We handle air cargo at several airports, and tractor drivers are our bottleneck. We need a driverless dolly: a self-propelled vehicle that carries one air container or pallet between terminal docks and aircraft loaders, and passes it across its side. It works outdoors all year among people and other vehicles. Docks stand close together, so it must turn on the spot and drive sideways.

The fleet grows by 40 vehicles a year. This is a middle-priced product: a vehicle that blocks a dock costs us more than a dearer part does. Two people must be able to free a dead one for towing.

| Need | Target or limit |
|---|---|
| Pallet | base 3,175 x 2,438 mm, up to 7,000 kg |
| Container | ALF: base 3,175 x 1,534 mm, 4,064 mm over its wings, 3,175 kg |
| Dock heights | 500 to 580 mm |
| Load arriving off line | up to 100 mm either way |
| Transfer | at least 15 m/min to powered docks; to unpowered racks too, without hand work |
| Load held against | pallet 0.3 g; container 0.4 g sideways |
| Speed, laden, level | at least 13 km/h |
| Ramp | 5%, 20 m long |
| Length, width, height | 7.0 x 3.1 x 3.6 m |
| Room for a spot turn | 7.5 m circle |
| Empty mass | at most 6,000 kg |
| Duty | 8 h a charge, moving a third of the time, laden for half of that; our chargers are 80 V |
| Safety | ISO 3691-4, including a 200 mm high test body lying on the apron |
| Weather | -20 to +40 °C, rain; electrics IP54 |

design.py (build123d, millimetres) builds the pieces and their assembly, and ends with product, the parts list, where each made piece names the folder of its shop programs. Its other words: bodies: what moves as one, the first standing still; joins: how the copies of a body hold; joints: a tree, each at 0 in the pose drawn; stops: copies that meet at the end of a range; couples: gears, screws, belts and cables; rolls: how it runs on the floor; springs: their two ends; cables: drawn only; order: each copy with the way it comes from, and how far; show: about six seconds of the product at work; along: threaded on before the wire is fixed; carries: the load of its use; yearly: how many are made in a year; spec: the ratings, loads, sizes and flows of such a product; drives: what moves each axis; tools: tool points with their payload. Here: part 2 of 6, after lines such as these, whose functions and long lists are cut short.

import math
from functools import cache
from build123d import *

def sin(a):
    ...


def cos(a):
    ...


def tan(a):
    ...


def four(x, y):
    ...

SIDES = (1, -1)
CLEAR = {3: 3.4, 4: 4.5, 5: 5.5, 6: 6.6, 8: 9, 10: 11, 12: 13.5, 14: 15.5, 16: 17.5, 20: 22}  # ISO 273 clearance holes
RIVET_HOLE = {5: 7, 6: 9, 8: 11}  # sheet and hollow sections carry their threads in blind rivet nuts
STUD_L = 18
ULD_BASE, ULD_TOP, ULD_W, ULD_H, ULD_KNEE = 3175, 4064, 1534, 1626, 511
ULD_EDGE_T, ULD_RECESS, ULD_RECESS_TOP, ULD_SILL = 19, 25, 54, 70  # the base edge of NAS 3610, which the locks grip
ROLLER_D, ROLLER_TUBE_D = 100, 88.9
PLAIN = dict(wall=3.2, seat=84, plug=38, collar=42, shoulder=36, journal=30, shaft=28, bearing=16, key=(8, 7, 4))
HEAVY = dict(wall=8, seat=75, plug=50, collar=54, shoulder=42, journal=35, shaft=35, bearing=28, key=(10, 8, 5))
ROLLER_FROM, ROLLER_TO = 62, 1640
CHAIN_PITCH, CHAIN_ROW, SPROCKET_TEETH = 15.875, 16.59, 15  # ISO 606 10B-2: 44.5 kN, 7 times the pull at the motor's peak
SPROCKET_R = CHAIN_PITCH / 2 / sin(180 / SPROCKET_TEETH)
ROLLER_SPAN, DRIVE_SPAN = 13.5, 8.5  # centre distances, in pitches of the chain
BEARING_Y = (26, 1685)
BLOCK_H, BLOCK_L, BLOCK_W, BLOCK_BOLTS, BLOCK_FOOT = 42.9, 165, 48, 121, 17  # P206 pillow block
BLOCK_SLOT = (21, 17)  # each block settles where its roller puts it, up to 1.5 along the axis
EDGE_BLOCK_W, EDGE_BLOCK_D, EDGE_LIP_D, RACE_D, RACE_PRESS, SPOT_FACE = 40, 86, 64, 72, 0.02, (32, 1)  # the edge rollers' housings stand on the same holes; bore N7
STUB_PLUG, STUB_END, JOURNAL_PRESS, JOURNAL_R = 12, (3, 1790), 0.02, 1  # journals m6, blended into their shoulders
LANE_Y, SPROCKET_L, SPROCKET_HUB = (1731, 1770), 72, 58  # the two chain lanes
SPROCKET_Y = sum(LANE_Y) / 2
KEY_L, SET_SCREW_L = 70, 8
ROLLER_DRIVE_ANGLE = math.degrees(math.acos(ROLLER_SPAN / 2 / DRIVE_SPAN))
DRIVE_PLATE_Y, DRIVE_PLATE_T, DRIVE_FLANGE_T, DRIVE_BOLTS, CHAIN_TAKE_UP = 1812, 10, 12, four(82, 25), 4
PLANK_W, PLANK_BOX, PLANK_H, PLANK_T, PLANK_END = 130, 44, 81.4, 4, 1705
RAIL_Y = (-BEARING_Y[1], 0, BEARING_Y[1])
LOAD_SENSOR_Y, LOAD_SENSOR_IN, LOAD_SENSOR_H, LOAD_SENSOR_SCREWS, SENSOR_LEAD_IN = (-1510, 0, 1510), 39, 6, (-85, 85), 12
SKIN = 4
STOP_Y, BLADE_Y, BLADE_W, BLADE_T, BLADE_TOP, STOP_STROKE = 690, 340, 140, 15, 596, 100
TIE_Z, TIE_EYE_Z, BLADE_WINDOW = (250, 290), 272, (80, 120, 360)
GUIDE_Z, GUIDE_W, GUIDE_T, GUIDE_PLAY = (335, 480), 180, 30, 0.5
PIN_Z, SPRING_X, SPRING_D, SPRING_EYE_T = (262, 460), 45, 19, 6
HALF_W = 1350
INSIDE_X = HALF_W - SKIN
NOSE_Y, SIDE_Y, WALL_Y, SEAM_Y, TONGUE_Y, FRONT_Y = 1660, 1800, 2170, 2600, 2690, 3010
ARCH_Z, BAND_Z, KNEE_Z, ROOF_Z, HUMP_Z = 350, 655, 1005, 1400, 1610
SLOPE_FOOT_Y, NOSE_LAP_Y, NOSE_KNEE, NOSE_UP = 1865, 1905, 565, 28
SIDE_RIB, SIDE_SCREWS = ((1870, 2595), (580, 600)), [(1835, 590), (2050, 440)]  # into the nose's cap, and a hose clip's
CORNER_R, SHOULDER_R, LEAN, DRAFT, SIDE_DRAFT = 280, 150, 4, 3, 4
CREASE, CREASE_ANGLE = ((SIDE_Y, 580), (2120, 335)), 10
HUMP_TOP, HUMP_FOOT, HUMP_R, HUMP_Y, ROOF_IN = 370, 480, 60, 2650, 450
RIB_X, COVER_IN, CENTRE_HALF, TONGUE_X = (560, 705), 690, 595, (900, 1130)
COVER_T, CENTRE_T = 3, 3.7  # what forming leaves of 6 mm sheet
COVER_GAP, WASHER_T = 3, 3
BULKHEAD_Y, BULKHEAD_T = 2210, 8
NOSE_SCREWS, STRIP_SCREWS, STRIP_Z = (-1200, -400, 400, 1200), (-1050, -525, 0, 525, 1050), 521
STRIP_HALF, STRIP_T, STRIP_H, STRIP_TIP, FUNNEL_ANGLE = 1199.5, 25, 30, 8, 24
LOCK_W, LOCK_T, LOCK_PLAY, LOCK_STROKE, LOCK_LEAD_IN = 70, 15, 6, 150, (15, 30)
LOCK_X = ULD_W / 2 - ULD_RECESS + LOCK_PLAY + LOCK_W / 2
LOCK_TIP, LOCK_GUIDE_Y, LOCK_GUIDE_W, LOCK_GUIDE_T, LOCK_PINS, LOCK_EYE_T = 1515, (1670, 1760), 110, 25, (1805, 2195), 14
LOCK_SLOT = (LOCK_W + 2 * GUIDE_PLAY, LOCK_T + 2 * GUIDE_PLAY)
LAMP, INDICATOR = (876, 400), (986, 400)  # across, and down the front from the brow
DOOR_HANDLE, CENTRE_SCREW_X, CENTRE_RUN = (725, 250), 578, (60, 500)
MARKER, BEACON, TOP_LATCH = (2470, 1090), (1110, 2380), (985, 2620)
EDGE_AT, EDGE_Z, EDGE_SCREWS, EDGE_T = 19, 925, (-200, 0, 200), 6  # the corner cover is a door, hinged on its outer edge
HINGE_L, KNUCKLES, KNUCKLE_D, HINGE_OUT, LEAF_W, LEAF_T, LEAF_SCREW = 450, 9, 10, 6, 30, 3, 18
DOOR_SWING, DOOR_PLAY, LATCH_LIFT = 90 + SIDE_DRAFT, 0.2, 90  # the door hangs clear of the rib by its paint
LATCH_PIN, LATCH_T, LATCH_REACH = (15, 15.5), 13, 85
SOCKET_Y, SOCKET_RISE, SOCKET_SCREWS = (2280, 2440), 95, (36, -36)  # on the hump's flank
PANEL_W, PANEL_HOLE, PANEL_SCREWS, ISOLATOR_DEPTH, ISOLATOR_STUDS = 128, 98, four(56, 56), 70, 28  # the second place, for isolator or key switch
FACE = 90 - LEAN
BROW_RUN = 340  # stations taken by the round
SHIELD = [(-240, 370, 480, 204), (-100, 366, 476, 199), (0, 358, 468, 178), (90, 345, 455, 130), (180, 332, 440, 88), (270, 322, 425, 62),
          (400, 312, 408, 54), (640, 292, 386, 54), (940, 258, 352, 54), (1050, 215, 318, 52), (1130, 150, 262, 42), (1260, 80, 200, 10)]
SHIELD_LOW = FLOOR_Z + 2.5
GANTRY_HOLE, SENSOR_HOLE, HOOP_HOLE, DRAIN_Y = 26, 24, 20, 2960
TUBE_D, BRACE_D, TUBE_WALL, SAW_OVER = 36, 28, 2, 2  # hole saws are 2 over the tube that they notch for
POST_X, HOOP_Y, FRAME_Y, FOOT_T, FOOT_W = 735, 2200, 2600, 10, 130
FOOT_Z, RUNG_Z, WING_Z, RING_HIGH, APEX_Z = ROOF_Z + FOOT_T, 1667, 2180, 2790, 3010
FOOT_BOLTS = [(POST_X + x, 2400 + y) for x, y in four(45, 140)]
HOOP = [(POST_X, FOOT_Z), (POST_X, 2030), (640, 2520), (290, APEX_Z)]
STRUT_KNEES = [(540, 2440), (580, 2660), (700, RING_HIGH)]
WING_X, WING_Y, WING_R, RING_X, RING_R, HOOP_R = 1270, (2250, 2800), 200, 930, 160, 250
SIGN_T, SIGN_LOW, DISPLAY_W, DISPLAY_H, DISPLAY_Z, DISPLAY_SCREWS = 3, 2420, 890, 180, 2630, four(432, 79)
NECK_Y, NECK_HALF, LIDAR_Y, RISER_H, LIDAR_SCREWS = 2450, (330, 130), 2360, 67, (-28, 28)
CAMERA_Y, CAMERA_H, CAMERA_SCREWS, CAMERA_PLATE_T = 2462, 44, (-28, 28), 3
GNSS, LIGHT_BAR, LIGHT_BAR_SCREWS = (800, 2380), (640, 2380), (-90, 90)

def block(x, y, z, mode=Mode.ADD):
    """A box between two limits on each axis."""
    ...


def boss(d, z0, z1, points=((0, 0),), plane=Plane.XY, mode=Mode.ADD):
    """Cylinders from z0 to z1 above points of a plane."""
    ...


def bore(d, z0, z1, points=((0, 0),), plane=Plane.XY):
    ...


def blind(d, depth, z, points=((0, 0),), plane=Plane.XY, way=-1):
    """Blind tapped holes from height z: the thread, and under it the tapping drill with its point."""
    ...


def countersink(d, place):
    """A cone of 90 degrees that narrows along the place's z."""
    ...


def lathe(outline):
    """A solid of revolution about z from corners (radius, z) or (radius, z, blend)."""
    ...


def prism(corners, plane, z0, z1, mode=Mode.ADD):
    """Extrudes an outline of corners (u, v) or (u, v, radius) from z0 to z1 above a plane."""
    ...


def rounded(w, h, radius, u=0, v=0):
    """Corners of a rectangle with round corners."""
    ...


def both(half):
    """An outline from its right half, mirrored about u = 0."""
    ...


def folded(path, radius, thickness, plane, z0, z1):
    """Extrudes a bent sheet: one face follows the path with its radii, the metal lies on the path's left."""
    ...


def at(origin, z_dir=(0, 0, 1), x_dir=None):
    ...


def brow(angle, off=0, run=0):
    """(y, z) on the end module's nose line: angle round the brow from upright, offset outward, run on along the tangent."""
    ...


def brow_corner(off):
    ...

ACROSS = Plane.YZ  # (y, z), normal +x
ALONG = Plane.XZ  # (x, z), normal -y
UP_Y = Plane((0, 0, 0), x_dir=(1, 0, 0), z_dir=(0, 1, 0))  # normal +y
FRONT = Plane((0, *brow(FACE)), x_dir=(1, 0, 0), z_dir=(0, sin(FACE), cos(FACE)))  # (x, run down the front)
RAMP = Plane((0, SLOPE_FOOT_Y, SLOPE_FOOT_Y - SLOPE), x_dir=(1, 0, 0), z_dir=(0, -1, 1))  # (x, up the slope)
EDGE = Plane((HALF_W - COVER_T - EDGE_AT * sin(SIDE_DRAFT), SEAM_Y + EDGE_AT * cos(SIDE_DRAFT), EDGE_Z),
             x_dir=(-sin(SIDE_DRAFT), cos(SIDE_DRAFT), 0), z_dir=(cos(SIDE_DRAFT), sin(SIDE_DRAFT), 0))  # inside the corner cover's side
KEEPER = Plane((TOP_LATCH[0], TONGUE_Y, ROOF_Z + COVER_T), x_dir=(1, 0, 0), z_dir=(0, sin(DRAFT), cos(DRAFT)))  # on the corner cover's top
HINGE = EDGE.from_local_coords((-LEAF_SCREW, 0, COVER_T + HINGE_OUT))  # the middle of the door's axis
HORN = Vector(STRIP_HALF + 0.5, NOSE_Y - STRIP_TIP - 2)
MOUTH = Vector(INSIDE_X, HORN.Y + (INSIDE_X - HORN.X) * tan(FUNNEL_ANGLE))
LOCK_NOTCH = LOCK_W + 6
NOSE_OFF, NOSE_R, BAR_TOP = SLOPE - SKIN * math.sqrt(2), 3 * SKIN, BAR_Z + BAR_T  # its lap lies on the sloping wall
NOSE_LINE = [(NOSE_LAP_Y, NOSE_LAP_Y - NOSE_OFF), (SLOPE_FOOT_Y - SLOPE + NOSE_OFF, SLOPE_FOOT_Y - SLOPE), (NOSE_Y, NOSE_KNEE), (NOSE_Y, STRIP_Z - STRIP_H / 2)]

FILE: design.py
_rise = Vector(0, *NOSE_LINE[1]) - Vector(0, *NOSE_LINE[2])
NOSE_TOP = Plane((0, NOSE_Y, NOSE_KNEE), x_dir=(1, 0, 0), z_dir=(0, -_rise.Z, _rise.Y))  # (x, up the nose's top)
KNEE_REACH = NOSE_R * tan(_rise.get_angle(Vector(0, 0, 1)) / 2)
# Inner corners of the facet that takes each end of the nose out of the way of the container's wing
FACET = [Vector(HORN.X, NOSE_Y + SKIN, BAR_TOP), Vector(INSIDE_X - SKIN, MOUTH.Y + 7, BAR_TOP), NOSE_TOP.from_local_coords((INSIDE_X - SKIN, _rise.length - 5, -SKIN))]
CHEEK = Plane(FACET[0], x_dir=FACET[1] - FACET[0], z_dir=(FACET[1] - FACET[0]).cross(FACET[2] - FACET[0]))
FACET += [p - Vector(CHEEK.z_dir.dot(p - CHEEK.origin) / CHEEK.z_dir.X, 0, 0)
          for p in (NOSE_TOP.from_local_coords((0, KNEE_REACH, -SKIN)), Vector(0, NOSE_Y + SKIN, NOSE_KNEE - KNEE_REACH))]


def make_nose():
    """Guards the chains; its face is clamped between strip and guide bar."""
    foot, knee, top = NOSE_LINE[-1][1], FACET[3].X, _rise.length - 5
    with BuildPart() as part:
        folded(NOSE_LINE, NOSE_R, SKIN, ACROSS, -INSIDE_X, INSIDE_X)
        for s in SIDES:
            hand = lambda corners: [(s * u, v) for u, v in corners][::s]
            prism(hand([(knee, -100), (INSIDE_X, -100), (INSIDE_X, top), (FACET[2].X, top), (knee, KNEE_REACH)]), NOSE_TOP, -80, 10, Mode.SUBTRACT)
            prism(rounded(LOCK_NOTCH, LOCK_T + 4, 2, s * LOCK_X, BAR_TOP + LOCK_SLOT[1] / 2), ALONG, -NOSE_Y - SKIN, -NOSE_Y, Mode.SUBTRACT)
            prism(hand([(knee, foot), (STRIP_HALF, foot), (STRIP_HALF, BAR_TOP), (knee, NOSE_KNEE - KNEE_REACH)]), ALONG, -NOSE_Y - SKIN, -NOSE_Y)
        bore(CLEAR[6], 0, SKIN, [(x, NOSE_UP) for x in NOSE_SCREWS], RAMP)
        bore(CLEAR[8], -NOSE_Y - SKIN, -NOSE_Y, [(x, STRIP_Z) for x in STRIP_SCREWS], ALONG)
    return part.part


def make_nose_cheek():
    with BuildPart() as part:
        prism([tuple(CHEEK.to_local_coords(p))[:2] for p in FACET], Plane.XY, -SKIN / 2, SKIN / 2)
    return part.part


def make_nose_cap():
    """Shuts the nose's end, and is screwed to the side plate."""
    (_, low, high), crease = FACET[:3], CREASE[0][1]
    with BuildPart() as part:
        prism([(low.Y, low.Z), (SIDE_Y - 3, low.Z), (SIDE_Y - 3, crease + 6), (high.Y, crease - 35), (high.Y, high.Z)], ACROSS, -SKIN / 2, SKIN / 2)
        bore(RIVET_HOLE[6], -SKIN, SKIN, SIDE_SCREWS[:1], ACROSS)
    return part.part


# ======================================================================== container locks; z = 0 on the guide bar

def make_lock_guide():
    with BuildPart() as part:
        block((-LOCK_GUIDE_W / 2, LOCK_GUIDE_W / 2), LOCK_GUIDE_Y, (0, LOCK_GUIDE_T))
        block((-LOCK_SLOT[0] / 2, LOCK_SLOT[0] / 2), LOCK_GUIDE_Y, (0, LOCK_SLOT[1]), Mode.SUBTRACT)
    return part.part


def make_lock_bolt():
    """Its edge stops the container across the deck, its underside holds the base down, and its tip centres a box that stands off."""
    (across, along), end = LOCK_LEAD_IN, LOCK_PINS[0] + 15
    with BuildPart() as part:
        prism(both([(LOCK_W / 2 - across, LOCK_TIP, 5), (LOCK_W / 2, LOCK_TIP + along, 20), (LOCK_W / 2, end, 10)]), Plane.XY, GUIDE_PLAY, GUIDE_PLAY + LOCK_T)
        bore(8, 0, 2 * LOCK_T, [(0, LOCK_PINS[0])])
    return part.part


LOCK_EYE_Z = (GUIDE_PLAY - LOCK_EYE_T, GUIDE_PLAY)
LOCK_AXIS, LOCK_NUT = [(0, -sum(LOCK_EYE_Z) / 2)], (1995, 2010)


def make_lock_lug():
    """Welded to the bulkhead; the actuator's tail is screwed on it."""
    with BuildPart() as part:
        prism([(25, BULKHEAD_Y), (-25, BULKHEAD_Y), (-16, LOCK_PINS[1] - 16, 10), (16, LOCK_PINS[1] - 16, 10)], Plane.XY, LOCK_EYE_Z[0] - LOCK_T, LOCK_EYE_Z[0])
        bore(8, -3 * LOCK_T, 0, [(0, LOCK_PINS[1])])
    return part.part


def make_lock_actuator():
    """Tube, gear case and motor; each ball eye is drawn as one with its ball"""
    start, end, tail = LOCK_NUT[0] - 15, LOCK_NUT[1] + LOCK_STROKE, LOCK_PINS[1]
    with BuildPart() as part:
        boss(32, start, end, LOCK_AXIS, UP_Y)
        prism(rounded(42, 80, 18, 0, -12), UP_Y, end, end + 15)
        boss(38, end - 80, end, [(0, -30)], UP_Y)
        prism(both([(12, end + 10), (12, tail + 12, 10)]), Plane.XY, *LOCK_EYE_Z)
        bore(24.1, LOCK_NUT[0], end, LOCK_AXIS, UP_Y)
        bore(12.1, start, end, LOCK_AXIS, UP_Y)
        bore(8.2, *LOCK_EYE_Z, [(0, tail)])
    return part.part


def make_lock_rod():
    with BuildPart() as part:
        boss(24, *LOCK_EYE_Z, [(0, LOCK_PINS[0])])
        boss(12, LOCK_PINS[0], LOCK_NUT[0], LOCK_AXIS, UP_Y)
        boss(24, *LOCK_NUT, LOCK_AXIS, UP_Y)
        bore(8.2, *LOCK_EYE_Z, [(0, LOCK_PINS[0])])
    return part.part


# ======================================================================== formed covers

def corner_body(off):
    """The corner cover's form, offset from the surface that lies on the rib."""
    (y0, z0), (y1, z1) = brow(DRAFT, off, -300), brow(FACE, off, 700)
    with BuildPart() as part:
        prism([(y0, z0), brow_corner(off), (y1, z1), (y0, z1)], ACROSS, COVER_IN - 100, HALF_W + 100)
        split(bisect_by=Plane((HALF_W - COVER_T + off, SEAM_Y, 0), z_dir=(cos(SIDE_DRAFT), sin(SIDE_DRAFT), 0)), keep=Keep.BOTTOM)
        fillet(part.edges().sort_by_distance((HALF_W, FRONT_Y, KNEE_Z))[0], CORNER_R - COVER_T + off)
        top = part.faces().sort_by(Axis.Z)[-1]
        fillet([e for e in top.edges() if e.center().X > COVER_IN and e.center().Y > y0 + 1], SHOULDER_R + off)
    return part.part


NOTCH_PLANE = Plane((0, SEAM_Y, ROOF_Z + (TONGUE_Y - SEAM_Y) * tan(DRAFT) + COVER_T / 2), x_dir=(1, 0, 0), z_dir=(0, -sin(LEAN), cos(LEAN)))  # square to the front, on which the cover lies to be trimmed
HANDLE_HOLE = 22.5
ROOF_NOTCH = [(COVER_IN, 0), (TONGUE_X[1] + 12, 0), (TONGUE_X[0], TONGUE_Y - SEAM_Y + COVER_GAP), (COVER_IN, TONGUE_Y - SEAM_Y + COVER_GAP)]


@cache
def make_corner_cover_a():
    with BuildPart() as part:
        add(corner_body(COVER_T))
        add(corner_body(0), mode=Mode.SUBTRACT)
        block((COVER_IN, HALF_W + 10), (SEAM_Y + COVER_GAP, FRONT_Y + 50), (BAND_Z + COVER_GAP, HUMP_Z), Mode.INTERSECT)
        prism(ROOF_NOTCH, NOTCH_PLANE, -30, 30, Mode.SUBTRACT)
        bore(100, -10, 10, [LAMP], FRONT)
        bore(54, -10, 10, [INDICATOR], FRONT)
        bore(HANDLE_HOLE, -10, 10, [DOOR_HANDLE], FRONT)
        bore(CLEAR[8], -10, 10, [(0, z) for z in EDGE_SCREWS], EDGE)
        bore(CLEAR[6], -10, 10, plane=KEEPER)
    return part.part


def make_corner_cover_b():
    with BuildPart() as part:
        add(mirror(make_corner_cover_a(), Plane.YZ, mode=Mode.PRIVATE))
    return part.part


def shield_point(station, t):
    """Inside of the centre cover: a raised shield that runs up into the hump. Across, t is 0 at its crest's edge and 1 at its foot."""
    def row(s):
        a, b = next(((a, b) for a, b in zip(SHIELD, SHIELD[1:]) if s <= b[0]), SHIELD[-2:])
        return Vector(a[1:]) + (Vector(b[1:]) - Vector(a[1:])) * ((s - a[0]) / (b[0] - a[0]))
    crest, foot, height = sum((row(station + d) for d in range(-40, 41, 5)), Vector()) / 17
    turned = min(max(station / BROW_RUN, 0), 1)
    base = Vector(crest - 45 + (foot - crest + 80) * t, *brow(DRAFT + (FACE - DRAFT) * turned, COVER_GAP, station - turned * BROW_RUN))
    out = Vector(0, sin(90 * turned), cos(90 * turned))
    return base + out * height * (1 - t * t * (3 - 2 * t)), out


def shield_section(station, wall, half):
    """Section of the centre cover; with no wall, of the tool that it is formed on."""
    point = lambda s, t: shield_point(s, t)[0]
    out, inner, outer = shield_point(station, 0)[1], [], []
    for t in (k / 8 for k in range(9)):
        across, along = point(station, t + 1e-4) - point(station, t - 1e-4), point(station + 5, t) - point(station - 5, t)
        normal, flat = across.cross(along).normalized(), across.cross(out.cross(Vector(1, 0, 0))).normalized()
        inner.append(point(station, t))
        outer.append(inner[-1] + flat * (wall / normal.dot(flat)) if wall else inner[-1] - out * 240)
    edges, rims = [], []
    for flank in (inner, outer) if wall else (inner,):
        rims.append(Vector(half, flank[-1].Y, flank[-1].Z))
        edges.append(Edge.make_line(other(flank[0]), flank[0]))
        for side in (lambda p: p, other):
            way = side(Vector((inner[-1].X - inner[0].X) / 8, 0, 0))
            edges.append(Edge.make_spline([side(p) for p in flank], [way, way], parameters=list(range(9)), scale=False))
            edges.append(Edge.make_line(side(flank[-1]), side(rims[-1])))
    if not wall:
        rims.append(rims[0] - out * 100)
        edges.append(Edge.make_line(rims[1], other(rims[1])))
    return Wire(edges + [Edge.make_line(*rims), Edge.make_line(*map(other, rims))])


def other(p):
    return Vector(-p.X, p.Y, p.Z)


SHIELD_FROM = (HUMP_Y + COVER_GAP - brow(DRAFT, COVER_GAP)[0]) / cos(DRAFT)
SHIELD_TO = BROW_RUN + (brow(FACE, COVER_GAP)[1] - SHIELD_LOW) / sin(FACE)


TRIM = 20


def shield(wall):
    """As formed, with a margin to trim; lofted in lengths: roof, brow, face and chin."""
    ends = (SHIELD_FROM - TRIM, 0, BROW_RUN / 2, BROW_RUN, 480, 880, 1090, SHIELD_TO + TRIM)
    lengths = [Solid.make_loft([shield_section(a + (b - a) * k / 5, wall, CENTRE_HALF + TRIM) for k in range(6)]) for a, b in zip(ends, ends[1:])]
    return lengths[0].fuse(*lengths[1:])


def make_centre_cover():
    with BuildPart() as part:
        add(shield(CENTRE_T))
        block((-CENTRE_HALF, CENTRE_HALF), (HUMP_Y + COVER_GAP, FRONT_Y + 200), (SHIELD_LOW, HUMP_Z + 100), Mode.INTERSECT)
        bore(CLEAR[8], -10, 20, [(s * CENTRE_SCREW_X, r) for s in SIDES for r in CENTRE_RUN], FRONT)
    return part.part


def make_cover_pad():
    with BuildPart() as part:
        boss(24, 0, COVER_GAP + 0.4)
        bore(CLEAR[6], 0, COVER_GAP + 0.4)
    return part.part


def make_cover_washer():
    with BuildPart() as part:
        boss(17, 0, WASHER_T)
        bore(6.4, 0, WASHER_T)
    return part.part


def make_edge_clamp():
    """Inside the door's edge; the hinge's screws draw it up."""
    with BuildPart() as part:
        prism(rounded(26, HINGE_L, 6), Plane.XY, -EDGE_T, 0)
        bore(6, -EDGE_T, 0, [(0, z) for z in EDGE_SCREWS])
    return part.part


KNUCKLE_Z = [(HINGE_L * (k / KNUCKLES - 0.5) + 0.25, HINGE_L * ((k + 1) / KNUCKLES - 0.5) - 0.25) for k in range(KNUCKLES)]
POST_OUT = HINGE.X - HALF_W


def leaf(out, way, own):
    """One leaf of a continuous hinge, about its pin: it lies on a face at x = -out, and has every second knuckle."""
    with BuildPart() as part:
        block((-out, LEAF_T - out), (way * (KNUCKLE_D / 2 + 0.5), way * LEAF_W), (KNUCKLE_Z[0][0], KNUCKLE_Z[-1][1]))
        for z in KNUCKLE_Z[own::2]:
            block((-out, LEAF_T - out), (0, way * LEAF_W), z)
            boss(KNUCKLE_D, *z)
        bore(CLEAR[6], -out, 0, [(way * LEAF_SCREW, z) for z in EDGE_SCREWS], ACROSS)
    return part.part


def make_fixed_leaf():
    with BuildPart() as part:
        add(leaf(POST_OUT, -1, 0))
        boss(5, KNUCKLE_Z[0][0], KNUCKLE_Z[-1][1])
    return part.part


def make_door_leaf():
    """A heel on each knuckle meets the fixed leaf when the door stands open."""
    with BuildPart() as part:
        add(leaf(HINGE_OUT, 1, 1))
        for z in KNUCKLE_Z[1::2]:
            block((0, 13), (LEAF_T - POST_OUT, 2), z)
        bore(5.1, -HINGE_L / 2, HINGE_L / 2)
    return part.part


CASE_L, CAM_T, CAM_SQUARE = 16, 4, 8
CAM_Z = -CASE_L - 0.1


def make_handle_case():
    """z = 0 on the door's face; the recess in its flange leaves the handle's lug a quarter turn."""
    with BuildPart() as part:
        add(lathe([(6.05, -CASE_L), (11, -CASE_L), (11, 0), (16, 0), (16, 4), (15.6, 5), (6.05, 5)]))
        block((-2, 10.5), (-2, 10.5), (2, 5), Mode.SUBTRACT)
    return part.part


def make_door_handle():
    """Hangs down, toward +y, when the door is shut."""
    with BuildPart() as part:
        prism(rounded(26, 150, 11, 0, 62), Plane.XY, 22, 33)
        fillet(part.edges().group_by(Axis.Z)[-1], 4)
        boss(24, 5.05, 22)
        boss(12, CAM_Z, 6)
        block((-2, 2), (0, 10), (2.2, 6))
        prism(four(CAM_SQUARE / 2, CAM_SQUARE / 2), Plane.XY, CAM_Z - CAM_T + 0.3, CAM_Z)
        bore(6, CAM_Z - CAM_T, CAM_Z + 12)
    return part.part


def make_door_cam():
    """Points along -x; its ramped nose draws the door onto the rib from behind."""
    rib = -COVER_T - DOOR_PLAY * (sin(FACE) + cos(FACE)) - SKIN
    with BuildPart() as part:
        prism([(10, -10, 8), (10, 10, 8), (-42, 10), (-42, -10)], Plane.XY, CAM_Z - CAM_T, CAM_Z)
        prism(both([(10, CAM_Z), (10, rib - 2), (4, rib)]), ACROSS, -42, -24)
        prism(four(CAM_SQUARE / 2 + 0.03, CAM_SQUARE / 2 + 0.03), Plane.XY, CAM_Z - CAM_T, CAM_Z, Mode.SUBTRACT)
    return part.part


def make_keeper():
    with BuildPart() as part:
        add(lathe([(0, -15), (3, -15), (3, 0), (10, 0), (10, 3), (5, 3), (5, 20.5), (6.5, 20.5), (6.5, 22), (4.5, 25), (0, 25)]))
    return part.part


def make_latch_base():
    """The strap lies on its floor, and stands against its back when lifted."""
    y, z = LATCH_PIN
    with BuildPart() as part:
        prism([(-22, 0), (22, 0), (22, z + LATCH_T / 2, 6), (-22, z + LATCH_T / 2, 8)], ACROSS, -13, 13)
        block((-9.2, 9.2), (y - LATCH_T / 2, 22), (z - LATCH_T / 2, 30), Mode.SUBTRACT)
        boss(5, -10, 10, [LATCH_PIN], ACROSS)
        bore(CLEAR[6], 0, 30)
        bore(13, 10, 30)
    return part.part


def make_latch():
    """Rubber strap of the draw latch; its eye, toward +y, is stretched over the keeper on the door."""
    y, z = LATCH_PIN
    with BuildPart() as part:
        prism([(26, z - LATCH_T / 2), (LATCH_REACH, z - LATCH_T / 2), (LATCH_REACH, z + LATCH_T / 2, 6), (26, z + LATCH_T / 2)], ACROSS, -13, 13)
        block((-9, 9), (y, 26), (z - LATCH_T / 2, z + LATCH_T / 2))
        boss(LATCH_T - 0.2, -9, 9, [LATCH_PIN], ACROSS)
        bore(5.2, -9, 9, [LATCH_PIN], ACROSS)
        bore(12, 0, 30, [(0, TONGUE_Y - TOP_LATCH[1] - 1.3)])
    return part.part


def lamp_ring(hole):
    with BuildPart() as part:
        add(lathe([(hole / 2 - 8, -14), (hole / 2 - 1, -14), (hole / 2 + 2, -COVER_T - 0.2), (hole / 2, -COVER_T - 0.2), (hole / 2, 0), (hole / 2 + 9, 0), (hole / 2 + 6, 9), (hole / 2 - 8, 9)]))
    return part.part


def lamp_lens(hole):
    r = hole / 2 - 8
    with BuildPart() as part:
        add(lathe([(0, -35), (r - 8, -35), (r, -14), (r, 10), (r - 8, 16), (0, 19)]))
    return part.part


def make_head_lamp_ring():
    return lamp_ring(100)


def make_head_lamp():
    return lamp_lens(100)


def make_indicator():
    with BuildPart() as part:
        add(lathe([(0, -30), (26, -30), (27.8, -COVER_T - 0.2), (27, -COVER_T - 0.2), (27, 0), (33, 0), (31, 12), (18, 20), (0, 22)]))
    return part.part


def stud_dome(d, height, edge):
    """A sealed lamp or aerial on a hollow M10 stud."""
    with BuildPart() as part:
        boss(d, 0, height)
        fillet(part.edges().sort_by(Axis.Z)[-1], edge)
        boss(10, -STUD_L, 0)
    return part.part


def make_marker():
    return stud_dome(44, 22, 14)


def make_radio_aerial():
    return stud_dome(150, 62, 28)


def make_gnss_aerial():
    return stud_dome(160, 52, 34)


def make_beacon_base():
    with BuildPart() as part:
        add(stud_dome(130, 24, 6))
        add(make_beacon_lens(), mode=Mode.SUBTRACT)
    return part.part


def make_beacon_lens():
    with BuildPart() as part:
        add(lathe([(0, 14), (51, 14), (51, 18), (47, 18), (47, 24), (43, 78), (34, 88), (0, 90)]))
    return part.part


def make_socket():
    with BuildPart() as part:
        prism(rounded(90, 70, 10), Plane.XY, 0, 6)
        boss(48, -50, 0)
        boss(56, 6, 60)
        chamfer(part.edges().sort_by(Axis.Z)[-1], 4)
        bore(CLEAR[5], 0, 6, [(u, 0) for u in SOCKET_SCREWS])
    return part.part


def panel_switch(body, depth, knob, high):
    """A switch on a square flange with four screws."""
    with BuildPart() as part:
        prism(rounded(PANEL_W, PANEL_W, 10), Plane.XY, 0, 6)
        prism(rounded(body, body, 8), Plane.XY, -depth, 0)
        boss(knob, 6, high)
        chamfer(part.edges().sort_by(Axis.Z)[-1], 4)
        bore(CLEAR[5], 0, 6, PANEL_SCREWS)
    return part.part


def make_key_switch():
    return panel_switch(40, 50, 30, 20)


def make_isolator():
    return panel_switch(PANEL_HOLE - 2, ISOLATOR_DEPTH, 70, 40)


def make_plug(d):
    """Both ends share their side shells."""
    r = d / 2
    with BuildPart() as part:
        add(lathe([(0, -9), (r - 0.5, -9), (r + 0.6, -SKIN - 0.1), (r, -SKIN - 0.1), (r, 0), (r + 3, 0), (r + 2, 1.5), (0, 1.5)]))
    return part.part


# ======================================================================== gantry

def between(a, b, z):
    """The point at height z on the line from a to b."""
    a, b = Vector(a), Vector(b)
    return a + (b - a) * ((z - a.Z) / (b.Z - a.Z))


def on(path, k, z):
    """A joint on straight k of a tube, at height z: its point and the tube's direction."""
    return between(path[k], path[k + 1], z), (path[k + 1] - path[k]).normalized()


POST_SINK = -1.1  # the post meets the wing inside its bend


def tube_paths():
    """Each tube: diameter, centre line, bend radius, and the notches (point, axis, diameter) for the tubes it meets."""
    hoop = [Vector(x, HOOP_Y, z) for x, z in both(HOOP)]
    wing_corner = Vector(WING_X, WING_Y[1], WING_Z)
    post = [Vector(POST_X, FRAME_Y, FOOT_Z), Vector(POST_X, FRAME_Y, 1740), Vector(860, FRAME_Y, 2010)]
    fork = on(post, 1, 1870)
    strut = [fork[0]] + [Vector(x, FRAME_Y, z) for x, z in STRUT_KNEES]
    wing_rear, wing_front = on(hoop, 1, WING_Z + 20), on(strut, 0, 2290)
    wing = [wing_rear[0], Vector(WING_X, WING_Y[0], WING_Z), wing_corner, wing_front[0]]
    bend = Wire(FilletPolyline(*wing[1:], radius=WING_R, mode=Mode.PRIVATE).edges()).edges().filter_by(GeomType.CIRCLE)[0]
    post.append(bend @ 0.5)
    ring_end = on(hoop, 2, RING_HIGH)
    ring = [ring_end[0], Vector(RING_X, HOOP_Y, RING_HIGH), Vector(RING_X, FRAME_Y, RING_HIGH)]
    ring += [other(p) for p in reversed(ring)]
    flip = lambda joint: (other(joint[0]), other(joint[1]))

    def notch(joint, toward, d=TUBE_D, sink=SAW_OVER / 2):
        """The saw is sunk past the other tube's centre, so that the saddle touches along its crown."""
        point, axis = joint
        return point + axis.cross((toward - point).cross(axis)).normalized() * -sink, axis, d + SAW_OVER

    straight = lambda a, b, d=TUBE_D: (BRACE_D, [a[0], b[0]], 0, [notch(a, b[0]), notch(b, a[0], d)])
    low, high = on(hoop, 1, 2440), on(hoop, 2, 2810)
    cross = (between(low[0], other(high[0]), low[0].Z + (high[0].Z - low[0].Z) * low[0].X / (low[0].X + high[0].X)), (other(high[0]) - low[0]).normalized())
    return {
        "hoop": (TUBE_D, hoop, HOOP_R, []),
        "post": (TUBE_D, post, HOOP_R, [notch((post[-1], bend % 0.5), post[-2], sink=POST_SINK)]),
        "strut": (TUBE_D, strut, RING_R, [notch(fork, strut[1]), notch((strut[-1], Vector(1, 0, 0)), strut[-2])]),
        "wing": (TUBE_D, wing, WING_R, [notch(wing_rear, wing[1]), notch(wing_front, wing[-2])]),
        "ring": (TUBE_D, ring, RING_R, [notch(ring_end, ring[1]), notch(flip(ring_end), ring[-2])]),
        "rung": straight(on(hoop, 0, RUNG_Z), on(post, 0, RUNG_Z)),
        "tie": straight(on(hoop, 1, WING_Z + 20), flip(on(hoop, 1, WING_Z + 20))),
        "stay": straight(on(hoop, 1, 2350), on(post, 2, 2075)),
        "diagonal": straight(low, flip(high)),
        "upper diagonal": straight(high, cross, BRACE_D),
        "lower diagonal": straight(flip(low), cross, BRACE_D),
    }


TUBES = tube_paths()
HOOP_CABLE_HOLE = other(on(TUBES["hoop"][1], 2, 2660)[0])


def tube_frame(name):
    """A straight tube is drawn along its own z axis; a bent one where it stands."""
    _, path, radius, _ = TUBES[name]
    return Location() if radius else at(path[0], path[1] - path[0])


def mirror_frame(name):
    frame = Plane(tube_frame(name))
    return at(other(frame.origin), other(frame.z_dir), -other(frame.x_dir))


def tube_layout(name, hand=1):
    """A tube's entry in its own coordinates; hand -1 gives its mirror image."""
    d, path, radius, notches = TUBES[name]
    frame = Plane(tube_frame(name))
    point = lambda p: frame.to_local_coords(p) if hand > 0 else other(frame.to_local_coords(p))
    return d, [point(p) for p in path], radius, [(point(p), point(p + axis) - point(p), saw) for p, axis, saw in notches]


def gantry_tube(name, hand=1):
    d, path, radius, notches = tube_layout(name, hand)
    with BuildPart() as part:
        with BuildLine() as line:
            FilletPolyline(*path, radius=radius) if radius else Line(*path)
        with BuildSketch(Plane(path[0], z_dir=path[1] - path[0])):
            Circle(d / 2)
            Circle(d / 2 - TUBE_WALL, mode=Mode.SUBTRACT)
        sweep(path=line.line)
        for point, axis, saw in notches:
            bore(saw, -70, 70, plane=Plane(point, z_dir=axis))
        if name == "hoop":
            bore(HOOP_HOLE, 0, d, plane=Plane(HOOP_CABLE_HOLE, z_dir=(0, 1, 0)))
    return part.part


def make_hoop():
    return gantry_tube("hoop")


def make_post_a():
    return gantry_tube("post")


def make_post_b():
    return gantry_tube("post", -1)


def make_strut():
    return gantry_tube("strut")


def make_wing_a():
    return gantry_tube("wing")


def make_wing_b():
    return gantry_tube("wing", -1)


def make_top_ring():
    return gantry_tube("ring")


def make_rung():
    return gantry_tube("rung")


def make_tie_tube():
    return gantry_tube("tie")


def make_stay_a():
    return gantry_tube("stay")


def make_stay_b():
    return gantry_tube("stay", -1)

def make_diagonal():
    return gantry_tube("diagonal")


def make_upper_diagonal():
    return gantry_tube("upper diagonal")


def make_lower_diagonal():
    return gantry_tube("lower diagonal")


HOOK_D, HOOK_R = 10, 20
HOOK = [Vector(0, y, z) for y, z in ((-60, 0), (-60, 70), (60, 70), (60, 0))]


def make_hook():
    with BuildPart() as part:
        with BuildLine() as line:
            FilletPolyline(*HOOK, radius=HOOK_R)
        with BuildSketch(Plane(HOOK[0])):
            Circle(HOOK_D / 2)
        sweep(path=line.line)
    return part.part


_along = TUBES["post"][3][0][1]
WING_TIP = Plane(TUBES["post"][1][-1], x_dir=_along.cross(Vector(0, 0, 1)), z_dir=-_along)  # (outward, up) across the wing's front bend


def make_wing_tab():
    """A small bracket that hangs from the outside of each wing's front bend."""
    with BuildPart() as part:
        prism([(8, TUBE_D / 2), (38, 8, 8), (38, -45, 8), (8, -45, 8)], Plane.XY, -SIGN_T / 2, SIGN_T / 2)
        bore(TUBE_D, -SIGN_T, SIGN_T)
    return part.part


def make_remote():
    """Service remote control in its clip on the rung."""
    with BuildPart() as part:
        prism(rounded(100, 135, 18, 0, 50), ACROSS, -32, 32)
        bore(BRACE_D, -60, 60, plane=UP_Y)
        block((-BRACE_D / 2, BRACE_D / 2), (-60, 60), (-20, 0), Mode.SUBTRACT)
    return part.part


def foot_plate(y0, y1, hole):
    with BuildPart() as part:
        prism(rounded(FOOT_W, y1 - y0, 12, 0, (y0 + y1) / 2), Plane.XY, 0, FOOT_T)
        for y in (2325, 2475):
            prism(rounded(44, 110, 20, 0, y), Plane.XY, 0, FOOT_T, Mode.SUBTRACT)
        bore(hole, 0, FOOT_T, [(x - POST_X, y) for x, y in FOOT_BOLTS])
        bore(GANTRY_HOLE, 0, FOOT_T, [(0, HOOP_Y)])
    return part.part


def make_foot():
    return foot_plate(WALL_Y, TONGUE_Y - 20, CLEAR[10])


def make_foot_backing():
    return foot_plate(WALL_Y + 6, TONGUE_Y - 20, 10)


SIGN_Y = FRAME_Y + TUBE_D / 2
MAST_Z = APEX_Z + TUBE_D / 2
_neck = Vector(0, NECK_Y - SIGN_Y, MAST_Z - RING_HIGH - 8)
NECK = Plane((0, SIGN_Y, RING_HIGH + 8), x_dir=(-1, 0, 0), z_dir=(0, _neck.Z, -_neck.Y))  # (-x, up the neck)
SIGN = Plane((0, SIGN_Y, 0), x_dir=(-1, 0, 0), z_dir=(0, 1, 0))  # (-x, z)
CAMERA_UP = 235


def make_sign_panel():
    """Face of the gantry: frames the display, and sweeps back into the lidar's mast."""
    (wide, slim), top, length = NECK_HALF, RING_HIGH - 10, _neck.length
    with BuildPart() as part:
        folded([(HOOP_Y - 20, MAST_Z), (NECK_Y, MAST_Z), (SIGN_Y, RING_HIGH + 8), (SIGN_Y, SIGN_LOW)], TUBE_D / 2, SIGN_T, ACROSS, -745, 745)
        for s in SIDES:
            hand = lambda corners: [(s * u, *rest) for u, *rest in corners]
            prism(hand([(558, SIGN_LOW), (585, 2670, 260), (735, top), (wide, top), (wide, HUMP_Z + 2000), (800, HUMP_Z + 2000), (800, SIGN_LOW)]),
                  SIGN, -600, 20, Mode.SUBTRACT)
            prism(hand([(wide, 20), (slim + 20, 95, 150), (slim, length - 40), (slim, length + 400), (wide, length + 400)]), NECK, -300, 20, Mode.SUBTRACT)
        prism(rounded(DISPLAY_W - 50, DISPLAY_H - 44, 8, 0, DISPLAY_Z), SIGN, 0, SIGN_T, Mode.SUBTRACT)
        bore(RIVET_HOLE[5], 0, SIGN_T, [(x, DISPLAY_Z + z) for x, z in DISPLAY_SCREWS], SIGN)
        bore(SENSOR_HOLE, 0, SIGN_T, [(0, CAMERA_UP)], NECK)  # the camera's cable
        bore(CLEAR[6], MAST_Z, MAST_Z + SIGN_T, [(x, LIDAR_Y) for x in LIDAR_SCREWS])
        bore(SENSOR_HOLE, MAST_Z, MAST_Z + SIGN_T, [(0, LIDAR_Y)])
    return part.part


def make_display():
    with BuildPart() as part:
        prism(rounded(DISPLAY_W, DISPLAY_H, 6), Plane.XY, 0, 6)
        prism(rounded(DISPLAY_W - 54, DISPLAY_H - 48, 8), Plane.XY, -55, 0)
        bore(CLEAR[5], 0, 6, DISPLAY_SCREWS)
    return part.part


RISER = [(12, 0), (65, 0), (65, 14), (42, 22), (42, RISER_H), (12, RISER_H)]


def make_lidar_riser():
    with BuildPart() as part:
        add(lathe(RISER))
        bore(CLEAR[6], 0, RISER_H, [(x, 0) for x in LIDAR_SCREWS])
    return part.part


def make_lidar():
    with BuildPart() as part:
        add(lathe([(0, 0), (57, 0), (57, 32), (53, 36), (53, 106), (57, 110), (57, 124), (50, 130), (0, 130)]))
        bore(6, 0, 14, [(x, 0) for x in LIDAR_SCREWS])
    return part.part


def make_camera_plate():
    """Clamped between riser and lidar; the camera hangs level under its front."""
    reach = CAMERA_Y - LIDAR_Y
    with BuildPart() as part:
        prism(both([(60, -60, 30), (60, 40), (45, reach + 26, 10)]), Plane.XY, 0, CAMERA_PLATE_T)
        bore(2 * RISER[0][0], 0, CAMERA_PLATE_T)
        bore(CLEAR[6], 0, CAMERA_PLATE_T, [(x, 0) for x in LIDAR_SCREWS])
        bore(CLEAR[5], 0, CAMERA_PLATE_T, [(x, reach) for x in CAMERA_SCREWS])
    return part.part


def make_camera():
    """z = 0 on its top; the lenses look along +y."""
    with BuildPart() as part:
        prism(rounded(90, CAMERA_H, 10, 0, CAMERA_H / 2), UP_Y, -20, 20)
        boss(26, 20, 28, [(s * 24, CAMERA_H / 2) for s in SIDES], UP_Y)
        bore(5, -12, 0, [(x, 0) for x in CAMERA_SCREWS])
    return part.part


def make_aerial_tray():
    """Lies under the end of the top ring."""
    with BuildPart() as part:
        x, y = LIGHT_BAR
        prism([(x - 40, HOOP_Y - 8), (x + 40, HOOP_Y - 8), (x + 40, y - 30, 20), (RING_X + 8, y - 30), (RING_X + 8, y + 50), (x + 40, y + 50, 20),
               (x + 40, y + 115, 15), (x - 40, y + 115, 15)], Plane.XY, -SIGN_T / 2, SIGN_T / 2)
        bore(CLEAR[10], -SIGN_T, SIGN_T, [GNSS])
        bore(RIVET_HOLE[5], -SIGN_T, SIGN_T, [(LIGHT_BAR[0], LIGHT_BAR[1] + y) for y in LIGHT_BAR_SCREWS])
    return part.part


def make_light_bar():
    with BuildPart() as part:
        prism(rounded(115, 150, 25), Plane.XY, 0, 78)
        fillet(part.edges().group_by(Axis.Z)[-1], 14)
        prism(rounded(60, 205, 10), Plane.XY, 0, 6)
        bore(CLEAR[5], 0, 6, [(0, y) for y in LIGHT_BAR_SCREWS])
    return part.part


def make_light_strip():
    """Follows the front corner of the top ring, about z = 0."""
    inner, outer = TUBE_D / 2 + 0.1, TUBE_D / 2 + 8
    with BuildPart() as part:
        with BuildLine() as line:
            FilletPolyline((400, FRAME_Y), (RING_X, FRAME_Y), (RING_X, FRAME_Y - RING_R - 40), radius=RING_R)
        with BuildSketch(Plane((400, FRAME_Y, 0), x_dir=(0, 1, 0), z_dir=(1, 0, 0))):
            Rectangle(outer, 9, align=(Align.MIN, Align.CENTER))
            Circle(inner, mode=Mode.SUBTRACT)
        sweep(path=line.line)
    return part.part


# ======================================================================== the load

DOOR_HALF = 1540


def make_container():
    with BuildPart() as part:
        prism(both([(ULD_BASE / 2, 0), (ULD_TOP / 2, ULD_KNEE), (ULD_TOP / 2, ULD_H)]), ACROSS, -ULD_W / 2, ULD_W / 2)
        room = [(ULD_TOP / 2 - 12, ULD_KNEE + 5), (ULD_TOP / 2 - 12, ULD_H - 12)]
        prism(both([(ULD_BASE / 2 - 8, 12)] + room), ACROSS, ULD_RECESS + 12 - ULD_W / 2, ULD_W / 2 - 30, Mode.SUBTRACT)
        prism(both([(ULD_BASE / 2 + 43, ULD_SILL)] + room), ACROSS, 12 - ULD_W / 2, 0, Mode.SUBTRACT)
        block((0, ULD_W), (-DOOR_HALF, DOOR_HALF), (ULD_SILL, ULD_H - 50), Mode.SUBTRACT)
        for s in SIDES:
            block((s * (ULD_W / 2 - ULD_RECESS), s * ULD_W), (-ULD_TOP, ULD_TOP), (ULD_EDGE_T, ULD_RECESS_TOP), Mode.SUBTRACT)
        for s in SIDES:  # panels between the frame's extrusions
            wing = [(DOOR_HALF + 55, 110), (ULD_TOP / 2 - 50, ULD_KNEE + 70), (ULD_TOP / 2 - 50, ULD_H - 60), (DOOR_HALF + 55, ULD_H - 60)]
            prism([(s * y, z) for y, z in wing], ACROSS, ULD_W / 2 - 12, ULD_W, Mode.SUBTRACT)
            block((50 - ULD_W / 2, ULD_W / 2 - 50), (s * (ULD_TOP / 2 - 6), s * ULD_TOP), (ULD_KNEE + 50, ULD_H - 50), Mode.SUBTRACT)
            prism(rounded(130, 24, 10, s * 1810, 1440), ACROSS, ULD_W / 2 - 12, ULD_W / 2)  # pull handle
            rivets = [(t * (ULD_W / 2 - 25), 25 + 130 * k - ULD_H) for t in SIDES for k in range(9)] + [(135 * k, 25 - ULD_H) for k in range(-4, 5)]
            boss(12, s * ULD_TOP / 2, s * (ULD_TOP / 2 + 2), rivets, UP_Y)
        block((50 - ULD_W / 2, ULD_W / 2 - 50), (50 - ULD_TOP / 2, ULD_TOP / 2 - 50), (ULD_H - 6, ULD_H), Mode.SUBTRACT)
        block((50 - ULD_W / 2, ULD_W / 2 - 50), (-15, 15), (ULD_H - 6, ULD_H - 3))  # the roof's seam
    return part.part


def make_curtain():
    with BuildPart() as part:
        block((ULD_W / 2 - 14, ULD_W / 2 - 8), (-DOOR_HALF, DOOR_HALF), (ULD_SILL, ULD_H - 50))
    return part.part


def make_pouch():
    """Holds the papers, on the wing beside the door."""
    with BuildPart() as part:
        prism(rounded(210, 450, 15, 1825, 845), ACROSS, ULD_W / 2 - 12, ULD_W / 2 - 2)
    return part.part


def make_net():
    face = ULD_W / 2
    with BuildPart() as part:
        for k in range(-4, 5):
            block((ULD_W / 2 - 8, ULD_W / 2 - 4), (325 * k - 14, 325 * k + 14), (ULD_SILL, ULD_H - 50))
            prism([(face - 8, ULD_H - 70), (face + 4, ULD_H - 70), (face + 4, ULD_H + 4), (face - 70, ULD_H + 4), (face - 70, ULD_H), (face, ULD_H), (face, ULD_H - 50),
                   (face - 8, ULD_H - 50)], ALONG, 325 * k - 14, 325 * k + 14)  # hooked over the roof's edge
        for k in range(5):
            block((ULD_W / 2 - 8, ULD_W / 2 - 4), (-DOOR_HALF, DOOR_HALF), (320 + 245 * k, 348 + 245 * k))
            for s in SIDES:  # hooked over the door posts
                hook = [(face - 8, DOOR_HALF - 20), (face + 4, DOOR_HALF - 20), (face + 4, DOOR_HALF + 45), (face, DOOR_HALF + 45), (face, DOOR_HALF), (face - 8, DOOR_HALF)]
                prism([(x, s * y) for x, y in hook], Plane.XY, 320 + 245 * k, 348 + 245 * k)
    return part.part


# ======================================================================== roller deck; round pieces lie along their z

def tube_outline(kind):
    """Both ends are counterbored and reamed, so that each disc has a true seat and a step to stop on."""
    r, seat = ROLLER_TUBE_D / 2, kind["seat"] / 2
    hollow = r - kind["wall"]
    end = lambda z, way: [(seat + 0.5, z), (seat, z + way * 0.5), (seat, z + way * STUB_PLUG), (hollow, z + way * (STUB_PLUG + (seat - hollow) / tan(59)))]
    return end(ROLLER_FROM, 1) + end(ROLLER_TO, -1)[::-1] + [(r, ROLLER_TO), (r, ROLLER_FROM)]


def roller_tube(kind):
    with BuildPart() as part:
        add(lathe(tube_outline(kind)))
    return part.part


def make_roller_tube():
    return roller_tube(PLAIN)


def make_edge_tube():
    return roller_tube(HEAVY)


LAGGING = (ROLLER_FROM + 4, NOSE_Y - STRIP_T - 5)


def make_lagging():
    """Oil-proof rubber, vulcanised onto the welded roller in a mould that holds it by its ground journals, so it runs true."""
    with BuildPart() as part:
        boss(ROLLER_D, *LAGGING)
        bore(ROLLER_TUBE_D, *LAGGING)
    return part.part


def stub_outline(kind, outer):
    """A roller's end, z = 0 at the tube's mouth: a spigot for the disc, a shoulder and journal for the bearing, and at the outer end the sprocket's seat.."""
    plug, collar, neck, journal = kind["plug"] / 2, kind["collar"] / 2, kind["shoulder"] / 2, (kind["journal"] + JOURNAL_PRESS) / 2
    shoulder = (BEARING_Y[1] - ROLLER_TO if outer else ROLLER_FROM - BEARING_Y[0]) - kind["bearing"] / 2
    outline = [(0, -STUB_PLUG), (plug - 1, -STUB_PLUG), (plug, 1 - STUB_PLUG), (plug, 0), (collar, 0), (collar, shoulder - 17), (neck, shoulder - 10), (neck, shoulder), (journal, shoulder, JOURNAL_R)]
    if not outer:
        end = shoulder + kind["bearing"] + STUB_END[0]
        return outline + [(journal, end - 1.5), (journal - 0.5, end), (0, end)]
    seat, step, end = kind["shaft"] / 2 - 0.01, SPROCKET_Y - SPROCKET_L / 2 - ROLLER_TO, STUB_END[1] - ROLLER_TO
    return outline + [(journal, step - 2), (seat, step), (seat, end - 1.5), (seat - 0.5, end), (0, end)]


KEY_AT = SPROCKET_Y - ROLLER_TO


def key_shape(w, length, low, high, z=0, mode=Mode.ADD):
    """A round-ended key along z, on the +x side."""
    with BuildSketch(mode=Mode.PRIVATE) as slot:
        SlotOverall(length, w, rotation=90)
    extrude(ACROSS.offset(low).location * Pos(0, z) * slot.sketch, amount=high - low, dir=(1, 0, 0), mode=mode)


def key_top(kind):
    _, high, deep = kind["key"]
    return kind["shaft"] / 2 - deep + high


def roller_disc(kind):
    with BuildPart() as part:
        boss(kind["seat"] - 0.2, -STUB_PLUG, 0)
        bore(kind["plug"] + 0.2, -STUB_PLUG, 0)
    return part.part


def make_roller_disc():
    return roller_disc(PLAIN)


def make_edge_disc():
    return roller_disc(HEAVY)


def stub(kind, outer):
    wide, _, deep = kind["key"]
    with BuildPart() as part:
        add(lathe(stub_outline(kind, outer)))
        if outer:
            key_shape(wide, KEY_L, kind["shaft"] / 2 - deep, kind["shaft"], KEY_AT, Mode.SUBTRACT)
    return part.part


def make_inner_stub():
    return stub(PLAIN, False)


def make_outer_stub():
    return stub(PLAIN, True)


def make_inner_edge_stub():
    return stub(HEAVY, False)


def make_outer_edge_stub():
    return stub(HEAVY, True)


def parallel_key(kind):
    wide, high, _ = kind["key"]
    with BuildPart() as part:
        key_shape(wide - 0.02, KEY_L - 0.2, key_top(kind) - high, key_top(kind))
    return part.part


def make_key():
    return parallel_key(PLAIN)


def make_edge_key():
    return parallel_key(HEAVY)


BLOCK_HOLES = [(s * BLOCK_BOLTS / 2, 0) for s in SIDES]


def make_pillow_block():
    """Axis along y, foot at z = -BLOCK_H."""
    with BuildPart() as part:
        prism(rounded(BLOCK_L, BLOCK_W, 12), Plane.XY, -BLOCK_H, BLOCK_FOOT - BLOCK_H)
        boss(82, -16, 16, plane=UP_Y)
        bore(44.1, -BLOCK_W, BLOCK_W, plane=UP_Y)
        bore(50.1, -5.05, 5.05, plane=UP_Y)
        with BuildSketch(Plane.XY.offset(-BLOCK_H)):
            with Locations(*BLOCK_HOLES):
                SlotOverall(*BLOCK_SLOT)
        extrude(amount=BLOCK_FOOT, mode=Mode.SUBTRACT)
    return part.part


def edge_block_blank(sole=0):
    """The housing's outline, with stock under its sole."""
    with BuildPart() as part:
        block((-BLOCK_L / 2, BLOCK_L / 2), (-EDGE_BLOCK_W / 2, EDGE_BLOCK_W / 2), (-BLOCK_H - sole, BLOCK_FOOT + SPOT_FACE[1] - BLOCK_H))
        prism(both([(EDGE_BLOCK_D / 2, -BLOCK_H), (EDGE_BLOCK_D / 2, 0)]), ALONG, -EDGE_BLOCK_W / 2, EDGE_BLOCK_W / 2)
        extrude(ALONG * Face(Wire([Edge.make_three_point_arc((EDGE_BLOCK_D / 2, 0), (0, EDGE_BLOCK_D / 2), (-EDGE_BLOCK_D / 2, 0)), Edge.make_line((-EDGE_BLOCK_D / 2, 0), (EDGE_BLOCK_D / 2, 0))])),
                amount=EDGE_BLOCK_W / 2, both=True)
    return part.part


def make_edge_block():
    """Like a pillow block, but of steel; the bearing is pressed in from the roller's side, up to a lip at +y."""
    with BuildPart() as part:
        add(edge_block_blank())
        bore(EDGE_LIP_D, -EDGE_BLOCK_W, EDGE_BLOCK_W, plane=UP_Y)
        bore(RACE_D - RACE_PRESS, -EDGE_BLOCK_W, HEAVY["bearing"] / 2, plane=UP_Y)
        countersink(RACE_D + 1, at((0, -EDGE_BLOCK_W / 2, 0), (0, 1, 0)))
        bore(BLOCK_SLOT[1], -BLOCK_H, 0, BLOCK_HOLES)
        bore(SPOT_FACE[0], BLOCK_FOOT - BLOCK_H, 0, BLOCK_HOLES)
    return part.part


def bearing_ring(kind, outside, track, half):
    """A bearing's inner ring; its balls or rollers and its seals are drawn as part of what lies round it"""
    r, w, corner = kind["journal"] / 2, kind["bearing"] / 2, JOURNAL_R + 0.1
    side = [(r, w - corner), (r + corner, w), (outside / 2, w), (outside / 2, half), (track / 2, half)]
    with BuildPart() as part:
        add(lathe(side + [(u, -z) for u, z in side[::-1]]))
    return part.part


def make_bearing_insert():
    return bearing_ring(PLAIN, 44, 50, 5)


def make_edge_bearing():
    return bearing_ring(HEAVY, 46, 56, 8)


def make_edge_race():
    w = HEAVY["bearing"] / 2
    with BuildPart() as part:
        boss(RACE_D, -w, w)
        chamfer(part.edges().filter_by(GeomType.CIRCLE), 1.1)
        bore(46.1, -w, w)
        bore(56.1, -8.05, 8.05)
    return part.part


CHAIN_ROLLER, CHAIN_INSIDE, CHAIN_PLATE, CHAIN_HIGH = 10.16, 9.65, 2, 14.7
LANE = (LANE_Y[1] - LANE_Y[0]) / 2


def sprocket(kind):
    """Four tooth rings for two duplex chains, with a seat at 90 degrees; keyway and set screw at +x."""
    pitch, half, wide = 360 / SPROCKET_TEETH, SPROCKET_L / 2, kind["key"][0]
    with BuildPart() as part:
        with BuildSketch(*[Plane.XY.offset(s * LANE + t * CHAIN_ROW / 2 - 4.5) for s in SIDES for t in SIDES]):
            Circle(SPROCKET_R + 3.4)
            with PolarLocations(SPROCKET_R, SPROCKET_TEETH, 90 - 3 * pitch):
                Circle(CHAIN_ROLLER / 2 + 0.03, mode=Mode.SUBTRACT)
                Polygon((-2, 4.6), (-2, -4.6), (5, -7.6), (5, 7.6), align=None, mode=Mode.SUBTRACT)
        extrude(amount=9)
        boss(SPROCKET_HUB, -half, half)
        bore(kind["shaft"], -half, half)
        block((0, key_top(kind) + 0.3), (-wide / 2, wide / 2), (-half, half), Mode.SUBTRACT)
        bore(8, 0, SPROCKET_HUB, plane=ACROSS)
    return part.part


def make_sprocket():
    return sprocket(PLAIN)


def make_drive_sprocket():
    """On the motors and the edge rollers."""
    return sprocket(HEAVY)


def chain(span, lead=0):
    """A loop round two sprockets, the first at the origin and the second span pitches along +x; its first pin is lead pitches down the straight."""
    length, pitch, half = span * CHAIN_PITCH, 360 / SPROCKET_TEETH, span + SPROCKET_TEETH / 2
    pins, outside = [], (CHAIN_ROW + CHAIN_INSIDE) / 2
    for k in range(round(2 * half)):
        back, u = divmod(k + lead, half)
        a = 90 - pitch * max(u - span, 0)
        x, y = min(u, span) * CHAIN_PITCH + SPROCKET_R * cos(a), SPROCKET_R * sin(a)
        if u >= span:
            pins.append((length - x, -y) if back else (x, y))
    with BuildPart() as part:
        with BuildSketch(Plane.XY.offset(outside), Plane.XY.offset(-outside - CHAIN_PLATE)):  # the plates between the two rows are left off
            with Locations((length / 2, 0)):
                SlotCenterToCenter(length, 2 * SPROCKET_R + CHAIN_HIGH)
                SlotCenterToCenter(length, 2 * SPROCKET_R - CHAIN_HIGH, mode=Mode.SUBTRACT)
        extrude(amount=CHAIN_PLATE)
        boss(CHAIN_ROLLER, -outside, outside, pins)
        for y in (SPROCKET_R, -SPROCKET_R):  # the rollers of each straight are drawn as one bar
            block((2 * CHAIN_PITCH, length - 2 * CHAIN_PITCH), (y - CHAIN_ROLLER / 2, y + CHAIN_ROLLER / 2), (-outside, outside))
    return part.part


def make_chain():
    return chain(ROLLER_SPAN)


def make_drive_chain():
    return chain(DRIVE_SPAN, -ROLLER_DRIVE_ANGLE * SPROCKET_TEETH / 360 % 1)


def make_roller_motor():
    """z = 0 is the flange's seat."""
    with BuildPart() as part:
        prism(rounded(190, 130, 14), Plane.XY, -DRIVE_FLANGE_T, 0)
        add(lathe([(0, 0), (65, 0), (65, 110), (60, 114), (60, 270), (52, 274), (52, 312), (30, 314), (30, 336), (0, 336)]))
        bore(42.1, -DRIVE_FLANGE_T, 40)
        bore(60.1, 19.9, 40.1)
        with BuildSketch():
            with Locations(*DRIVE_BOLTS):
                SlotCenterToCenter(2 * CHAIN_TAKE_UP, CLEAR[10], rotation=90)
        extrude(amount=-DRIVE_FLANGE_T, mode=Mode.SUBTRACT)
    return part.part


def make_roller_motor_shaft():
    middle = SPROCKET_Y - DRIVE_PLATE_Y
    with BuildPart() as part:
        boss(60, 20, 40)
        boss(42, middle + SPROCKET_L / 2, 20)
        boss(HEAVY["shaft"] - 0.02, middle - SPROCKET_L / 2, 0)
        key_shape(HEAVY["key"][0] - 0.02, KEY_L, 0, key_top(HEAVY), middle)
    return part.part


PLANK_SECTION = both([(PLANK_BOX / 2, 0), (PLANK_BOX / 2, PLANK_H - PLANK_T), (PLANK_W / 2, PLANK_H - PLANK_T), (PLANK_W / 2, PLANK_H - 1), (PLANK_W / 2 - 1, PLANK_H)])
PLANK_VOID = both([(PLANK_BOX / 2 - 3, PLANK_T), (PLANK_BOX / 2 - 3, PLANK_H - PLANK_T)])


def make_plank():
    with BuildPart() as part:
        prism(PLANK_SECTION, ALONG, -PLANK_END, PLANK_END)
        prism(PLANK_VOID, ALONG, -PLANK_END, PLANK_END, Mode.SUBTRACT)
        bore(CLEAR[8], 0, PLANK_T, [(0, y) for y in RAIL_Y])
        bore(16, PLANK_H - PLANK_T, PLANK_H, [(0, y) for y in RAIL_Y])
    return part.part


def make_edge_plank():
    """Carries the load sensors, whose cable runs inside it: one plank at each edge, and one in the middle, under the stowed load."""
    with BuildPart() as part:
        add(make_plank())
        bore(RIVET_HOLE[5], PLANK_H - PLANK_T, PLANK_H, [(-LOAD_SENSOR_IN, y + v) for y in LOAD_SENSOR_Y for v in LOAD_SENSOR_SCREWS])
        bore(12, PLANK_H - PLANK_T, PLANK_H, [(-SENSOR_LEAD_IN, y + 45) for y in LOAD_SENSOR_Y])
    return part.part


def make_load_sensor():
    with BuildPart() as part:
        prism(both([(26, 0), (16, LOAD_SENSOR_H)]), ALONG, -115, 115)
        block((0, LOAD_SENSOR_IN - SENSOR_LEAD_IN + 9), (32, 58), (0, 4))
        bore(CLEAR[5], 0, LOAD_SENSOR_H, [(0, y) for y in LOAD_SENSOR_SCREWS])
        bore(10, 3, LOAD_SENSOR_H, [(0, y) for y in LOAD_SENSOR_SCREWS])
    return part.part


# ======================================================================== load stops; x = 0 is the outer beam's face

def make_stop_blade():
    """Two blades on one tie bar."""
    inner, outer = BLADE_Y - BLADE_W / 2, BLADE_Y + BLADE_W / 2
    with BuildPart() as part:
        prism(both([(outer, TIE_Z[0], 10), (outer, BLADE_TOP, 30), (inner, BLADE_TOP, 30), (inner, TIE_Z[1], 8)]), ACROSS, GUIDE_PLAY, GUIDE_PLAY + BLADE_T)
        bore(10.2, 0, 2 * BLADE_T, [(s * BLADE_Y, PIN_Z[0]) for s in SIDES], ACROSS)
        bore(10, 0, 2 * BLADE_T, [(0, TIE_EYE_Z)], ACROSS)
        for s in SIDES:  # windows, so that the springs have less to lift
            prism(rounded(*BLADE_WINDOW[:2], 20, s * BLADE_Y, BLADE_WINDOW[2]), ACROSS, 0, 2 * BLADE_T, Mode.SUBTRACT)
    return part.part


GUIDE_SLOT = (BLADE_W + 2 * GUIDE_PLAY, BLADE_T + 2 * GUIDE_PLAY)


def make_stop_guide():
    with BuildPart() as part:
        block((0, GUIDE_T), (-GUIDE_W / 2, GUIDE_W / 2), GUIDE_Z)
        block((0, GUIDE_SLOT[1]), (-GUIDE_SLOT[0] / 2, GUIDE_SLOT[0] / 2), GUIDE_Z, Mode.SUBTRACT)
        bore(10.2, 0, GUIDE_T, [(0, PIN_Z[1])], ACROSS)
    return part.part


PIN_THREAD = 12


def pin_outline(seat):
    """A spring's anchor, z = 0 on the face that it is welded to; the spring's eye is screwed to its end."""
    end = SPRING_X - SPRING_EYE_T / 2 - seat
    return [(0, -11), (4.5, -11), (5, -10.5), (5, 0), (7, 0), (7, end - 0.5), (6.5, end), (0, end)]


SHORT_PIN, LONG_PIN = pin_outline(GUIDE_T), pin_outline(GUIDE_PLAY + BLADE_T)


def spring_pin(outline):
    with BuildPart() as part:
        add(lathe(outline))
        blind(6, PIN_THREAD, outline[-1][1])
    return part.part


def make_upper_pin():
    return spring_pin(SHORT_PIN)


def make_lower_pin():
    return spring_pin(LONG_PIN)


def make_stop_spring():
    """Gas traction spring, rod down."""
    # A pair pulls 300 N with the stop up and 360 N with it down, on a carriage of 120 N in greased channels. What is left pushes the oil
    # out at 0.8 MPa, and is too little to lift the edge of an empty container. Tube and rod are drawn as one
    length = PIN_Z[1] - PIN_Z[0]
    with BuildPart() as part:
        boss(SPRING_D, 20, length - 12)
        boss(5, 0, length)
        boss(16, -SPRING_EYE_T / 2, SPRING_EYE_T / 2, [(0, 0), (0, length)], ACROSS)
        bore(6.2, -SPRING_EYE_T, SPRING_EYE_T, [(0, 0), (0, length)], ACROSS)
    return part.part


STOP_PISTON = (446, 458)
